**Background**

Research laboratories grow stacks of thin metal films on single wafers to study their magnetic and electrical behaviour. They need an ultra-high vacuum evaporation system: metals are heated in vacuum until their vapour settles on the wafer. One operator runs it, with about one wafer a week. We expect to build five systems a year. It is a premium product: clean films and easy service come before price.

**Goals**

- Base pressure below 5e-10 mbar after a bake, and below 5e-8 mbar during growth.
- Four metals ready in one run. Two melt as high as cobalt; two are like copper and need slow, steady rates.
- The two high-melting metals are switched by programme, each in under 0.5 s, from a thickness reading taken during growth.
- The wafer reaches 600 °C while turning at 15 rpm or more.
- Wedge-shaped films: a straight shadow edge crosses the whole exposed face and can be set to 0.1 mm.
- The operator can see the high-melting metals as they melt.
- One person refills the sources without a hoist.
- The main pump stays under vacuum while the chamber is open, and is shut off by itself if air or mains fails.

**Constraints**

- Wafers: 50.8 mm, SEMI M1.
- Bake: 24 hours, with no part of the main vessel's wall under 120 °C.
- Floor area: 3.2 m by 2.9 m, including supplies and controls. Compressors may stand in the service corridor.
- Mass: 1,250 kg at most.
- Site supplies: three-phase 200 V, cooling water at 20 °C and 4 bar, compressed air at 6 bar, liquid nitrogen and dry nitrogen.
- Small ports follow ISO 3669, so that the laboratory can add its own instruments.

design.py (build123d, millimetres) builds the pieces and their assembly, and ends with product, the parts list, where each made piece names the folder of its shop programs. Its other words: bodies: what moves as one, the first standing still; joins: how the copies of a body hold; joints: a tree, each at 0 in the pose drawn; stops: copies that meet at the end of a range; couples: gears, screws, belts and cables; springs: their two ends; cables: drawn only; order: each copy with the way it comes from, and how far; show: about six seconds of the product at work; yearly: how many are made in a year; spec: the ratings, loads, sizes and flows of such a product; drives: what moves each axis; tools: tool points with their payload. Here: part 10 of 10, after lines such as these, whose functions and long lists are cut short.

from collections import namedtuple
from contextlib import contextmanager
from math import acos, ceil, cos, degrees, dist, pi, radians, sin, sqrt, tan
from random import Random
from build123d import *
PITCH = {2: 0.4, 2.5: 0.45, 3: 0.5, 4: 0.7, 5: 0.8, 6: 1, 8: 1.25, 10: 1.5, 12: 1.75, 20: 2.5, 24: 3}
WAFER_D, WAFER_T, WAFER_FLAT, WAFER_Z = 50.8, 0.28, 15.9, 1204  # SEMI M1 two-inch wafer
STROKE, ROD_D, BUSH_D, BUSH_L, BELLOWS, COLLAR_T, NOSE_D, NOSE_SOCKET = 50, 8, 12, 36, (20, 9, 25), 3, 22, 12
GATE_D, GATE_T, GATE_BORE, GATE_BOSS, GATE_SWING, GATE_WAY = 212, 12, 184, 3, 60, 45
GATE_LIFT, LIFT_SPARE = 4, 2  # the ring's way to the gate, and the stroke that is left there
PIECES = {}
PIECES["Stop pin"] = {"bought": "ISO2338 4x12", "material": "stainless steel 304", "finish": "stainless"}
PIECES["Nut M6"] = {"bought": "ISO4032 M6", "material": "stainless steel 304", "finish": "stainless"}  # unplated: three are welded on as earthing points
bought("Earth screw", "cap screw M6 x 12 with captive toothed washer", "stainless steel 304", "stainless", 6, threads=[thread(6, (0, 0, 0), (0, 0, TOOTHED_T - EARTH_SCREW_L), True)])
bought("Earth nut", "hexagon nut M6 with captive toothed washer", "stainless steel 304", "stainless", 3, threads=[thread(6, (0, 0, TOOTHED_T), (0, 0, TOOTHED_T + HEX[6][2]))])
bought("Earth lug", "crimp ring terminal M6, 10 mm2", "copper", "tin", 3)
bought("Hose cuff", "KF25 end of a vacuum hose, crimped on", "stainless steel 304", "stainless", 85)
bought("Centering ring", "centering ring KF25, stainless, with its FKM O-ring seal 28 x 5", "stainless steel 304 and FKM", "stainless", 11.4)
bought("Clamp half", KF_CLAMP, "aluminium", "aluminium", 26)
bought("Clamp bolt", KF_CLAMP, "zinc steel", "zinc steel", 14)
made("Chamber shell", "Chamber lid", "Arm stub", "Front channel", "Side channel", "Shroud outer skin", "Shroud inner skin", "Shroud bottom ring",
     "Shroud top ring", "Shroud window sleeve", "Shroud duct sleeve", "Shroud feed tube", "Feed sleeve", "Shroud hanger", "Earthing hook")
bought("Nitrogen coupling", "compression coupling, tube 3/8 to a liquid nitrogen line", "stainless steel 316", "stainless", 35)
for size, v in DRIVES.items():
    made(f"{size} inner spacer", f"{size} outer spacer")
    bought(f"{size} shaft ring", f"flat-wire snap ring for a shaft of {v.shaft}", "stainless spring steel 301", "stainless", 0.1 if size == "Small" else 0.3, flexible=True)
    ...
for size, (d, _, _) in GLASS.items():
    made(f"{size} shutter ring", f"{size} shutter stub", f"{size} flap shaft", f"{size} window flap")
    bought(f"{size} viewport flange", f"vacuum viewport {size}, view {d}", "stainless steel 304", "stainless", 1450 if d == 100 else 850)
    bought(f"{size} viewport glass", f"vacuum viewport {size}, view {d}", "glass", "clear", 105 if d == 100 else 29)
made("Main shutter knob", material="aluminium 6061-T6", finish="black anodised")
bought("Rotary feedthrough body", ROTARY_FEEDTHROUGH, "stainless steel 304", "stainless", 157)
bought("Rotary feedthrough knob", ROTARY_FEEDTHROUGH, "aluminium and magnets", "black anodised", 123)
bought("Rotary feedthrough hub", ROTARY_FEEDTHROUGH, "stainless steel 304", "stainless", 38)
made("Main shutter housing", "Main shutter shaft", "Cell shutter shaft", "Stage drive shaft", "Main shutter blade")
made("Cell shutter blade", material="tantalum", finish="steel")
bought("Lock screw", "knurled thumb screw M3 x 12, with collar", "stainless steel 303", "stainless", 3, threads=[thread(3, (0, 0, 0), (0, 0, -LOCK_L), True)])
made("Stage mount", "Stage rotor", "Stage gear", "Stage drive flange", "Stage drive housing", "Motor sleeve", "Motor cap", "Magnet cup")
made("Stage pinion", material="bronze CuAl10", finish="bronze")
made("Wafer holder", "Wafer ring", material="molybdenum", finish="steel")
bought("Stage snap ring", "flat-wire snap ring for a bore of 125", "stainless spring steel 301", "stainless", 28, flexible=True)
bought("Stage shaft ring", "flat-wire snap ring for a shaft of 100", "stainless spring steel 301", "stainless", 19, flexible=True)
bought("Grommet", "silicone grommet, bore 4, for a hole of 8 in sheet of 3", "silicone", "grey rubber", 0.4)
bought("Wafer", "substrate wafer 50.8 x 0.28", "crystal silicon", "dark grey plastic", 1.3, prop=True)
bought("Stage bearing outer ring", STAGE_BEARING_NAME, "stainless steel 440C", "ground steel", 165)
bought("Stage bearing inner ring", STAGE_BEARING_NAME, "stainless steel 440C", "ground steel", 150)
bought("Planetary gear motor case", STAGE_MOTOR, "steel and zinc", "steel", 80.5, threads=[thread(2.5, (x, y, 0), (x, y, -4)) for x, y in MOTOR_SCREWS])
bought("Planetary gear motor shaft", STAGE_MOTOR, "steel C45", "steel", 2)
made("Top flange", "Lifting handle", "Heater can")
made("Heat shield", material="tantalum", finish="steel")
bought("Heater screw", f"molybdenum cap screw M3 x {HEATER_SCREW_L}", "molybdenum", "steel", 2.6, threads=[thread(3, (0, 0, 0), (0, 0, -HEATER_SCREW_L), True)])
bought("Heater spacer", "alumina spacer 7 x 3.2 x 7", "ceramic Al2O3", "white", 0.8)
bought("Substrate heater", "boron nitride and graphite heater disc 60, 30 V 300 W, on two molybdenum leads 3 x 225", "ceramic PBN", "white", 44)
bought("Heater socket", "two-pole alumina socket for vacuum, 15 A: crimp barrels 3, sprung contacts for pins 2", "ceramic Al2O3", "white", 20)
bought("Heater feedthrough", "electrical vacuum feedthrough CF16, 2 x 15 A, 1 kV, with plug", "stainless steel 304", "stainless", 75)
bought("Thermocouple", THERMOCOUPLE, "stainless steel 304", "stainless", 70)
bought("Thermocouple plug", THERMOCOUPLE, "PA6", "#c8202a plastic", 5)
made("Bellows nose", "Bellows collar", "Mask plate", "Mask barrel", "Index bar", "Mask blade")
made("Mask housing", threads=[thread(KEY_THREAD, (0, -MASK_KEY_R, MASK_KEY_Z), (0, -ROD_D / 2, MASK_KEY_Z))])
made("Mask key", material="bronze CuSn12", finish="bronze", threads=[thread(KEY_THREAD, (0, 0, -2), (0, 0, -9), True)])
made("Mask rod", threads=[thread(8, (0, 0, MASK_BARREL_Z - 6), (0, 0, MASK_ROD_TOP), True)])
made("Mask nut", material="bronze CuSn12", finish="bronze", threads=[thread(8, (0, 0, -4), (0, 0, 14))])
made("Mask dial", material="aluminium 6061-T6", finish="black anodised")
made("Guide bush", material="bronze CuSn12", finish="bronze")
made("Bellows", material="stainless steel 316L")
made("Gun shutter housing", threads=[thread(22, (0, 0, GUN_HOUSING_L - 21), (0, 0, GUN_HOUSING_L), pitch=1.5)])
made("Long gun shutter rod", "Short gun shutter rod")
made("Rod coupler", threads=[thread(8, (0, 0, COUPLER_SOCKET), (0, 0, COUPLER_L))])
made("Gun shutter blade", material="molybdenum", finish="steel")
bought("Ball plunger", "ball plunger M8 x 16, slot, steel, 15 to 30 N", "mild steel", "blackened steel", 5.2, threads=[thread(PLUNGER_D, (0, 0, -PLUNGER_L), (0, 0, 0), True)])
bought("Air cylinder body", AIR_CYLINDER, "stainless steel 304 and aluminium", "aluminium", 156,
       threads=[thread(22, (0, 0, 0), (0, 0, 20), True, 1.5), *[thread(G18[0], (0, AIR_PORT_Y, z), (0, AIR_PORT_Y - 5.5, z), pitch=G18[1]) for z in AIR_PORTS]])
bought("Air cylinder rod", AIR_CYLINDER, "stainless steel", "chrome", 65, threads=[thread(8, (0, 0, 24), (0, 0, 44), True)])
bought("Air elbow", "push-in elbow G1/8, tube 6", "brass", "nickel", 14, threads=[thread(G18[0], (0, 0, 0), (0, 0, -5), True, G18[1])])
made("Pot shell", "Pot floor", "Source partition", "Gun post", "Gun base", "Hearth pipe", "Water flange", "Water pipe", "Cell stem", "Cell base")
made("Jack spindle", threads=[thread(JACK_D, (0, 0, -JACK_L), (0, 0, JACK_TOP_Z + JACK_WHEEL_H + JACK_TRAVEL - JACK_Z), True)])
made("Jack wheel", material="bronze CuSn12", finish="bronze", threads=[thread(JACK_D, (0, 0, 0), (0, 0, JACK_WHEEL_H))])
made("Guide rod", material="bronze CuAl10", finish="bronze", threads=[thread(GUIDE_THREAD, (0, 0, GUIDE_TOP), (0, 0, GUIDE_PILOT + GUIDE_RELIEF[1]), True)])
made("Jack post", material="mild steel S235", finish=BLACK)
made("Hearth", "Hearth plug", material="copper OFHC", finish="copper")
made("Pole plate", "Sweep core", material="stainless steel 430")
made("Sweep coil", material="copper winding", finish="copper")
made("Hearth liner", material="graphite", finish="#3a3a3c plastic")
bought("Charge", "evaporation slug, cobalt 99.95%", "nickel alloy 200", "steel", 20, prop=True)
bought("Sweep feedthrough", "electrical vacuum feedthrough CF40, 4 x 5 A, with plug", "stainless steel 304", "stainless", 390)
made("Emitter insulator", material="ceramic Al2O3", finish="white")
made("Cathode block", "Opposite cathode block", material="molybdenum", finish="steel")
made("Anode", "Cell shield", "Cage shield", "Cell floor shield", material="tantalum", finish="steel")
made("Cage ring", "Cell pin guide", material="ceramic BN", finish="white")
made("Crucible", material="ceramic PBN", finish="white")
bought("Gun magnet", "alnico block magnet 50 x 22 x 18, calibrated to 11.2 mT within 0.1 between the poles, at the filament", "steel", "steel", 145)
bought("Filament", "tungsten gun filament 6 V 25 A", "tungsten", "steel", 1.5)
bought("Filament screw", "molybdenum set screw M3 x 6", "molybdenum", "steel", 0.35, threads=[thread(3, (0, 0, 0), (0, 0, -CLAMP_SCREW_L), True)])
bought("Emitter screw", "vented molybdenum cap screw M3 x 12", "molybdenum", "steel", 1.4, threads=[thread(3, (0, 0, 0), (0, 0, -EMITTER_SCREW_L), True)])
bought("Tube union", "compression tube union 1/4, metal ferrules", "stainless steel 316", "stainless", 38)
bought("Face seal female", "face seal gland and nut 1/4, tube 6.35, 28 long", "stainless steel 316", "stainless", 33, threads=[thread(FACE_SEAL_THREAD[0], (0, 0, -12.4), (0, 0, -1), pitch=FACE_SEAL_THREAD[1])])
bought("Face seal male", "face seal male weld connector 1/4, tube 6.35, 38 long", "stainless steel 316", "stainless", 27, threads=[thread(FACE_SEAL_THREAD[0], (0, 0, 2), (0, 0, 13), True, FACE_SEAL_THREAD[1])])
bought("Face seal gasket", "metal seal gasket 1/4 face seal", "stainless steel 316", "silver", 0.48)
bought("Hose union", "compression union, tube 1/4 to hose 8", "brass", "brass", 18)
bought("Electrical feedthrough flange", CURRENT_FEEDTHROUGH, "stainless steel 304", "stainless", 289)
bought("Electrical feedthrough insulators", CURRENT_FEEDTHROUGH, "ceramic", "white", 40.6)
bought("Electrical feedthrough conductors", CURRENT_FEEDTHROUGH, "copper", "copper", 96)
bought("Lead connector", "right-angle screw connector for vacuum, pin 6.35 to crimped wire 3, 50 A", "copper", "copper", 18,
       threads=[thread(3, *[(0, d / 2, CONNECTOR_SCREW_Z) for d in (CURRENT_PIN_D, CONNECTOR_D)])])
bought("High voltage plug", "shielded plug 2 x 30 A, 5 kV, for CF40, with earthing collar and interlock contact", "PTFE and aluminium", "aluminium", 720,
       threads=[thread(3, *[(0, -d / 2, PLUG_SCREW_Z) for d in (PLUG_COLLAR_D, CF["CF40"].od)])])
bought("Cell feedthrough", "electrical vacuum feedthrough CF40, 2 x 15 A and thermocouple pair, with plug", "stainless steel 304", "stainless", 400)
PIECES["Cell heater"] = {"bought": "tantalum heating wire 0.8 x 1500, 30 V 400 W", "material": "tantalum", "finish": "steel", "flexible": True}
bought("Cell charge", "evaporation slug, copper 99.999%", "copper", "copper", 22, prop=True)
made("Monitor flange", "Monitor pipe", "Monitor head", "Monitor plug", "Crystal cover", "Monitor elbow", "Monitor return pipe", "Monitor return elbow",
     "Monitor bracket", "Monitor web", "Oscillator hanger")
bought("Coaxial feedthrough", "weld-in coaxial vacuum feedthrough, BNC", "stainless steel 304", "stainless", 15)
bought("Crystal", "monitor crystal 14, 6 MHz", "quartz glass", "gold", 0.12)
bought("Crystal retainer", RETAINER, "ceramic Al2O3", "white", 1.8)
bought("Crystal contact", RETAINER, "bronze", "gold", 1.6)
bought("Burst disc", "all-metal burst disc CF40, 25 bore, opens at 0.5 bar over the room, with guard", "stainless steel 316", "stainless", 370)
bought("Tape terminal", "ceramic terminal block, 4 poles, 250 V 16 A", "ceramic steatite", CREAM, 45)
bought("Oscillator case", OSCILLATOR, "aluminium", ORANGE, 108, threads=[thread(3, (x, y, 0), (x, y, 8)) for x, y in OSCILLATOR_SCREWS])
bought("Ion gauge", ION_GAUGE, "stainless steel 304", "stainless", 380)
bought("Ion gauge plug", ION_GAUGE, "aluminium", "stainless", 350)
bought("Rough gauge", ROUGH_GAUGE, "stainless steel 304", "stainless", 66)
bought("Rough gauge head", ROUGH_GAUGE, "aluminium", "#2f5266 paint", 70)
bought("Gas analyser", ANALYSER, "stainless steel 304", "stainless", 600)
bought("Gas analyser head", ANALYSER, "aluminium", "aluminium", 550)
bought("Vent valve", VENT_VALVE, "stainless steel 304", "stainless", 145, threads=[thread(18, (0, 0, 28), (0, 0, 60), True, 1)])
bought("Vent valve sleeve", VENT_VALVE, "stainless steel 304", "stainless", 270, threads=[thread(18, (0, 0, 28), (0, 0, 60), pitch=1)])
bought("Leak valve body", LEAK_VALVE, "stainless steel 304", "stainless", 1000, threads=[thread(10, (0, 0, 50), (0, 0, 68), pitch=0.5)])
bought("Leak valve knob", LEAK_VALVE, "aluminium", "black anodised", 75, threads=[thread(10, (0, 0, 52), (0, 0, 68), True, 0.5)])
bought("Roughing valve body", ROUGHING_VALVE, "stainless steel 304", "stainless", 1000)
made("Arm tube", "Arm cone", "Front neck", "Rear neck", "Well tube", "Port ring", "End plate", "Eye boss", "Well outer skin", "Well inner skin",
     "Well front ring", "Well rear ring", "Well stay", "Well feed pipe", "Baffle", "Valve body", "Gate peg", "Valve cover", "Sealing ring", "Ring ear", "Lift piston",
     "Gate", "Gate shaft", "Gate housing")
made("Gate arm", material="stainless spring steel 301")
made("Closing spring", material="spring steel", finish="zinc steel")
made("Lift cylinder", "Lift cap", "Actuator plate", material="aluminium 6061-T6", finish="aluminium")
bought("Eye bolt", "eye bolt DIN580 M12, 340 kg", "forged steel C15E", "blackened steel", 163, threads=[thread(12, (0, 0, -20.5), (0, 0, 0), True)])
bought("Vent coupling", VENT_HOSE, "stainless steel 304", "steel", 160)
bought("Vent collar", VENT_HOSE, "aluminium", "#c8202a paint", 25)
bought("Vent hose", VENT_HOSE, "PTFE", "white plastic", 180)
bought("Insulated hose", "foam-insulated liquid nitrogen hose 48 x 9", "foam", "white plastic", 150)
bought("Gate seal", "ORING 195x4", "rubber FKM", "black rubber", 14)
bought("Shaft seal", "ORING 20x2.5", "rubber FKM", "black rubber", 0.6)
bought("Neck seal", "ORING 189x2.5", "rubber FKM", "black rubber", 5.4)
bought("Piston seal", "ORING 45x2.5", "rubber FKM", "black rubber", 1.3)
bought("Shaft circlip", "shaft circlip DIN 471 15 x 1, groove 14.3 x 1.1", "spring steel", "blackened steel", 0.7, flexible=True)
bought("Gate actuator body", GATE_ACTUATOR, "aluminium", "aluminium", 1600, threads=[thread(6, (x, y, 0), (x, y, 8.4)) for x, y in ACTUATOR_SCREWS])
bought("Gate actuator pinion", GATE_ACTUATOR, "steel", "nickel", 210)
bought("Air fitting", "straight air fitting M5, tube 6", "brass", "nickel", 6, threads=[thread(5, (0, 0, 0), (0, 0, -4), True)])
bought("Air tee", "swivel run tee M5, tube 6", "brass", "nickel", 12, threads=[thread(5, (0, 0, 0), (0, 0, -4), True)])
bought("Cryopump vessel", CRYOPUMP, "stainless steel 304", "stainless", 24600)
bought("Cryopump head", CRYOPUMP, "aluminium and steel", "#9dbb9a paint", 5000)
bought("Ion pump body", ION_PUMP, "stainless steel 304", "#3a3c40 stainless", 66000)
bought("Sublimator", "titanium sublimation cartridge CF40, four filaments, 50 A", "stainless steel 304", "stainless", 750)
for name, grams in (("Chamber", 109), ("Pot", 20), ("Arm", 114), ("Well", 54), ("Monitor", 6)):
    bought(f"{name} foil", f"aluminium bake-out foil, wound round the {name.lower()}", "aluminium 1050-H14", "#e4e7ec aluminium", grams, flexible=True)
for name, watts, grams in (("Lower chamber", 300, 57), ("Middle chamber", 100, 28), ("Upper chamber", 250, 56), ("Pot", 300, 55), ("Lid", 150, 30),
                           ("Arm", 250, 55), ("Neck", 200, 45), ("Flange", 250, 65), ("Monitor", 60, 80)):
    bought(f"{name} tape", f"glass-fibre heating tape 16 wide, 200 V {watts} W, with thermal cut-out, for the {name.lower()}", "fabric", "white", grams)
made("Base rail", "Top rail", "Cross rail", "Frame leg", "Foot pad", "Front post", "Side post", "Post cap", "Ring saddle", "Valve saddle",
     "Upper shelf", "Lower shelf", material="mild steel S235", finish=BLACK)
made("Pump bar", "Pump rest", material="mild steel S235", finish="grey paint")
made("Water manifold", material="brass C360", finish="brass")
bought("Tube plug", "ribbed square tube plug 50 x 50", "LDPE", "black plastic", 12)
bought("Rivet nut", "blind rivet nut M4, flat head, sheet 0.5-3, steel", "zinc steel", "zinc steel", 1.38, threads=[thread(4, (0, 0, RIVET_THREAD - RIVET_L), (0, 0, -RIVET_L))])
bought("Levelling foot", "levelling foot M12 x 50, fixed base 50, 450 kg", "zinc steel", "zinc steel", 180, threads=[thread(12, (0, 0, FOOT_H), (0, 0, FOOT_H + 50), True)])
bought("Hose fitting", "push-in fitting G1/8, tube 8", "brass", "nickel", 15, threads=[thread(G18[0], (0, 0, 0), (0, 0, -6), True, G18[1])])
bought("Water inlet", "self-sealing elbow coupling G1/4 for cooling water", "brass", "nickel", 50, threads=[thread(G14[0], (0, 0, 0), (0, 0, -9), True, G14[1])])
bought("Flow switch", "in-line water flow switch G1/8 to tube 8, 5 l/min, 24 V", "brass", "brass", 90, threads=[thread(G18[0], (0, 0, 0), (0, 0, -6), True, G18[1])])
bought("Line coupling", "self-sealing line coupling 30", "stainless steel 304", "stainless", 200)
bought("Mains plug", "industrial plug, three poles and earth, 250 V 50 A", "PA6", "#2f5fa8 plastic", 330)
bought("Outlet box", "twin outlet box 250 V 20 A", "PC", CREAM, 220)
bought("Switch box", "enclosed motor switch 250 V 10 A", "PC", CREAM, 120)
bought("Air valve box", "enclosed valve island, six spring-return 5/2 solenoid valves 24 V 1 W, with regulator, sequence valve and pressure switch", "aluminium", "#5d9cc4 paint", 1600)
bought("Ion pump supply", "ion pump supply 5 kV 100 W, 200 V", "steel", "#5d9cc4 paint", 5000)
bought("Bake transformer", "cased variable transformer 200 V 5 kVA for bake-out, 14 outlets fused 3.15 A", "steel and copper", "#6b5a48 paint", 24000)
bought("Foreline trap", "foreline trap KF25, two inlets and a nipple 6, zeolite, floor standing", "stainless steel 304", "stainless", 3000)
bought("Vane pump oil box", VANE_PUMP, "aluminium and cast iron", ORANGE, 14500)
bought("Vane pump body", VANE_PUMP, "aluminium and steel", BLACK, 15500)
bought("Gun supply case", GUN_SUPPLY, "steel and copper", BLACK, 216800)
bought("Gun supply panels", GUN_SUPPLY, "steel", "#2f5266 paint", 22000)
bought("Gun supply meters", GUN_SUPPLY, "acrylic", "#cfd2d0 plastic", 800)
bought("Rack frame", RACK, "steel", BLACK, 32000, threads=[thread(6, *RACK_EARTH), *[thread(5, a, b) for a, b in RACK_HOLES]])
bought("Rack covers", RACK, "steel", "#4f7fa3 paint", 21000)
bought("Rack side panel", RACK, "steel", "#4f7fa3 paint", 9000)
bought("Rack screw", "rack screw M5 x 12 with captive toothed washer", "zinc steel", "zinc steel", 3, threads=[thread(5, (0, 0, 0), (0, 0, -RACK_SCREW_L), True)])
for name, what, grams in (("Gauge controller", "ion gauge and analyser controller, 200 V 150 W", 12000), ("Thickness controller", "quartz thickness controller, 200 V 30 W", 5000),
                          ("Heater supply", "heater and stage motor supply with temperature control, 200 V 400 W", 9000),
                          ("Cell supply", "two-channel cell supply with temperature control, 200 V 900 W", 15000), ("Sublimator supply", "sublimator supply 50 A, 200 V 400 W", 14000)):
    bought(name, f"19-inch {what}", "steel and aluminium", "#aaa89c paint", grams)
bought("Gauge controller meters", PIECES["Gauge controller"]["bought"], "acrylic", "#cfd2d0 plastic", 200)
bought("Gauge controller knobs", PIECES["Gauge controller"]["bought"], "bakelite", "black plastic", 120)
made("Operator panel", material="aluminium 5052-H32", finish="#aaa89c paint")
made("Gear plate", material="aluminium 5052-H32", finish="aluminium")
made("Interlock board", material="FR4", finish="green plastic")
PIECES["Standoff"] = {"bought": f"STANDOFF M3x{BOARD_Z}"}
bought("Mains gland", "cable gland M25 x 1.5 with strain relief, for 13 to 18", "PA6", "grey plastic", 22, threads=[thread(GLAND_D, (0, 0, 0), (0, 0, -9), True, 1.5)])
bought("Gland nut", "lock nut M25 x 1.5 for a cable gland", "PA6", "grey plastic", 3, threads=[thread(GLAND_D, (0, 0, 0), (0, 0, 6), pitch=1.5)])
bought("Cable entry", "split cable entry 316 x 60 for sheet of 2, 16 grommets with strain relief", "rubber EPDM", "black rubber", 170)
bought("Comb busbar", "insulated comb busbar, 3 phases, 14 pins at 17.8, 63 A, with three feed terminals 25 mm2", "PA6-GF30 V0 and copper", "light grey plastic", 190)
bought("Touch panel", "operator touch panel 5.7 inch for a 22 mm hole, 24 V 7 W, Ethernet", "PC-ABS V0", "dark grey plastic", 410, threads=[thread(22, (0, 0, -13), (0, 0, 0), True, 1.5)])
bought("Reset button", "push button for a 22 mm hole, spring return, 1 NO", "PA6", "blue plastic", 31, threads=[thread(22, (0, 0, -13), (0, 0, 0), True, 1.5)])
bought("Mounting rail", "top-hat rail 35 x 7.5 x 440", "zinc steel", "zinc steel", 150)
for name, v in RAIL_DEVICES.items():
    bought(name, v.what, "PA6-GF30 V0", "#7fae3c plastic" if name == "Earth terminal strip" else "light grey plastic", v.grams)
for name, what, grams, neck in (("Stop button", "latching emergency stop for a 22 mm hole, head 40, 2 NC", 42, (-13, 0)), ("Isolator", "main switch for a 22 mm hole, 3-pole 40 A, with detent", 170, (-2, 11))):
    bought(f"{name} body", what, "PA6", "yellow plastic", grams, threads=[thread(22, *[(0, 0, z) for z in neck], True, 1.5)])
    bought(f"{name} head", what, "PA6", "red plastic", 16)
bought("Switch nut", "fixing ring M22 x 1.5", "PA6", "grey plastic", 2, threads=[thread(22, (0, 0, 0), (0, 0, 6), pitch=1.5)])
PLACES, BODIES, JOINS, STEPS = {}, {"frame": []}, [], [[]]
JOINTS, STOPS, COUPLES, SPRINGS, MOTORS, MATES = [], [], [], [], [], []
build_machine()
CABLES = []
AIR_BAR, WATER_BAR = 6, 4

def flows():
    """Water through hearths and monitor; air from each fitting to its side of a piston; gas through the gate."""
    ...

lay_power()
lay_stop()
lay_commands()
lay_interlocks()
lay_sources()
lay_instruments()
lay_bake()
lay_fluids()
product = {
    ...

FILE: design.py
    "pieces": {name: PIECES[name] for name in PLACES},
    "bodies": BODIES,
    "joins": JOINS,
    "joints": JOINTS,
    "stops": STOPS,
    "couples": COUPLES,
    "springs": SPRINGS,
    "drives": MOTORS,
    "tools": [{"on": "Wafer holder-1", "at": [0, 0, WAFER_Z], "payload_kg": 0.1}],
    # Mains: 200 V, three phases, 35 A: plug, gland, isolator on the operator panel, main breaker with earth-leakage trip on the gear plate, comb busbar.
    #   Wire is 10 mm2 behind the C40, 6 mm2 (cords 4 mm2) behind each C25, and 1.5 mm2 (cords 1 mm2) behind each C10.
    #   Frame, chamber, rack, gear plate and operator panel have their own earth leads; each bought unit is earthed by a core of its cable, on a terminal of its own.
    # Guns: a C25 and a contactor to each console, 200 V 16 A; from it 4 kV 0.75 A and 6 V 25 A by red cable, locked plug, feedthrough and two copper leads,
    #   and 1 A at up to 150 Hz for each of the two sweep coils by a grey cable, a four-pin feedthrough and four leads.
    #   The beams return by a strap from the pot's floor. The spare red lead is parked in an earthed socket of the console, and is dead.
    # Bake: a C25 and a contactor to the transformer (200 V 18 A); a fused white lead to each of 14 tapes and to the ion pump's heater.
    #   The controller reads the wall thermocouple and holds 150 C by that contactor.
    # Heat: a C10 and a contactor to the supplies (200 V 8.5 A together) of substrate heater (30 V 10 A), stage motor (12 V 0.5 A),
    #   cells (30 V 13 A each) and sublimator (7 V 50 A); the cells' thermocouples return in their cables.
    # Pumps: a C10 and the switch box to the vane pump (200 V 3 A); a C10 and the outlet box to the ion pump's supply (5 kV 20 mA).
    #   The cold head's cable and both helium lines end at couplings for the compressor.
    # Control: 24 V 5 A to safety relay and controller. The stop button opens the relay's contact in the line to all coils and valves:
    #   the four contactors drop, and gate, roughing valves and shutters close. The controller's output for the guns feeds the interlock board,
    #   where the loop through both flow switches, the ion gauge's set point and the loop through both plugs each hold a relay in the coils' line.
    #   The ion gauge's second set point lies in the heat contactor's coil line. After a stop, the reset button arms the relay again.
    #   The touch panel (24 V, Ethernet) commands pump-down, bake, regeneration, gate, heat, guns and shutters; two relays of the thickness controller end the layers.
    #   Rough gauge and ion gauge reach the controller as 0 to 10 V: it opens the gate only under 0.05 mbar, shuts it on a rise,
    #   and opens the chamber's roughing valve only over that pressure, with the gate shut.
    #   A cable of 17 cores reaches the valve box: its six valves, the reed switches, the ring's pressure switch, the cryopump's gauge and purge valve.
    # Sensors: rough gauge (24 V), ion gauge and analyser to the gauge controller; crystal, oscillator and coax to the thickness controller; thermocouple to the heater supply.
    # Air, 6 bar: valve box to both shutter cylinders, both roughing valves, gate actuator and, by tees, both cylinders of the sealing ring.
    #   A sequence valve lets air to the actuator only when the ring is up, at 4.5 bar. If air or power fails, the actuator's springs shut the gate;
    #   only then does its cam valve let the air from under the pistons, whose springs seal it.
    # Water, 4 bar: manifold to both hearths (5 l/min each) and the monitor. Liquid nitrogen for shroud and well, and purge gas, come from the building to couplings.
    # Vacuum: the vane pump roughs chamber and cryopump, each by its own valve and hose, and empties the rooms between the gate valve's shaft seals.
    #   The chamber has a burst disc; the cryopump's relief valve blows off by the tube to the ceiling.
    "cables": CABLES,
    "order": STEPS[0],
    "show": [
        {"move": {"gate": -GATE_SWING}, "seconds": 0.4},
        {"move": {"gate lift": GATE_LIFT}, "seconds": 0.2},
        {"move": {"gate lift": 0}, "seconds": 0.2},
        {"move": {"gate": 0, "upper window shutter": 80, "lower window shutter": -80, "right window shutter": 80, "left window shutter": 80}, "seconds": 1},
        {"move": {"main shutter": 45, "gun shutter 2": STROKE, "cell shutter 1": 80, "stage": 120}, "seconds": 1},
        {"move": {"gun shutter 1": STROKE, "gun shutter 2": 0, "cell shutter 1": 0, "cell shutter 2": 80, "stage": 240}, "seconds": 1},
        {"move": {"gun shutter 1": 0, "cell shutter 2": 0, "stage": 360, "mask dial": 360 * STROKE / PITCH[8]}, "seconds": 1.6},
        {"move": {"main shutter": 0, "upper window shutter": 0, "lower window shutter": 0, "right window shutter": 0, "left window shutter": 0}, "seconds": 0.8},
    ],
    "spec": {
        "grams": 1080000,
        "size": [2800, 2550, 1620],
        "mates": MATES,
        "vacuum": ["Chamber shell-1", "Chamber lid-1", "Pot shell-1", "Pot floor-1", "Arm stub-1", "Arm tube-1", "Well tube-1", "Valve body-1"],
        "mbar": 2e-10,
        "bake_c": 150,
        "wafer": WAFER_D,
        "range_c": [20, 700],
        "rpm": 20,
        "volts": 200,
        "watts": 12000,
        "hot": {"Substrate heater-1": 900, "Cell heater-1": 1200, "Cell heater-2": 1200, "Filament-1": 2300, "Filament-2": 2300},
        "loads": [{"in": "Lift cylinder-1", "bar": AIR_BAR}, {"in": "Water manifold-1", "bar": WATER_BAR}],
        "work": [{"drive": "gun shutter 1", "by": "fluid", "out": "gun shutter 1", "travel": STROKE, "newtons": 25, "rated": 158},
                 {"drive": "mask dial", "by": "hand", "out": "mask", "travel": STROKE, "newtons": 25}],  # the air's push on the bellows, and their spring
        "flows": list(flows()),
    },
}
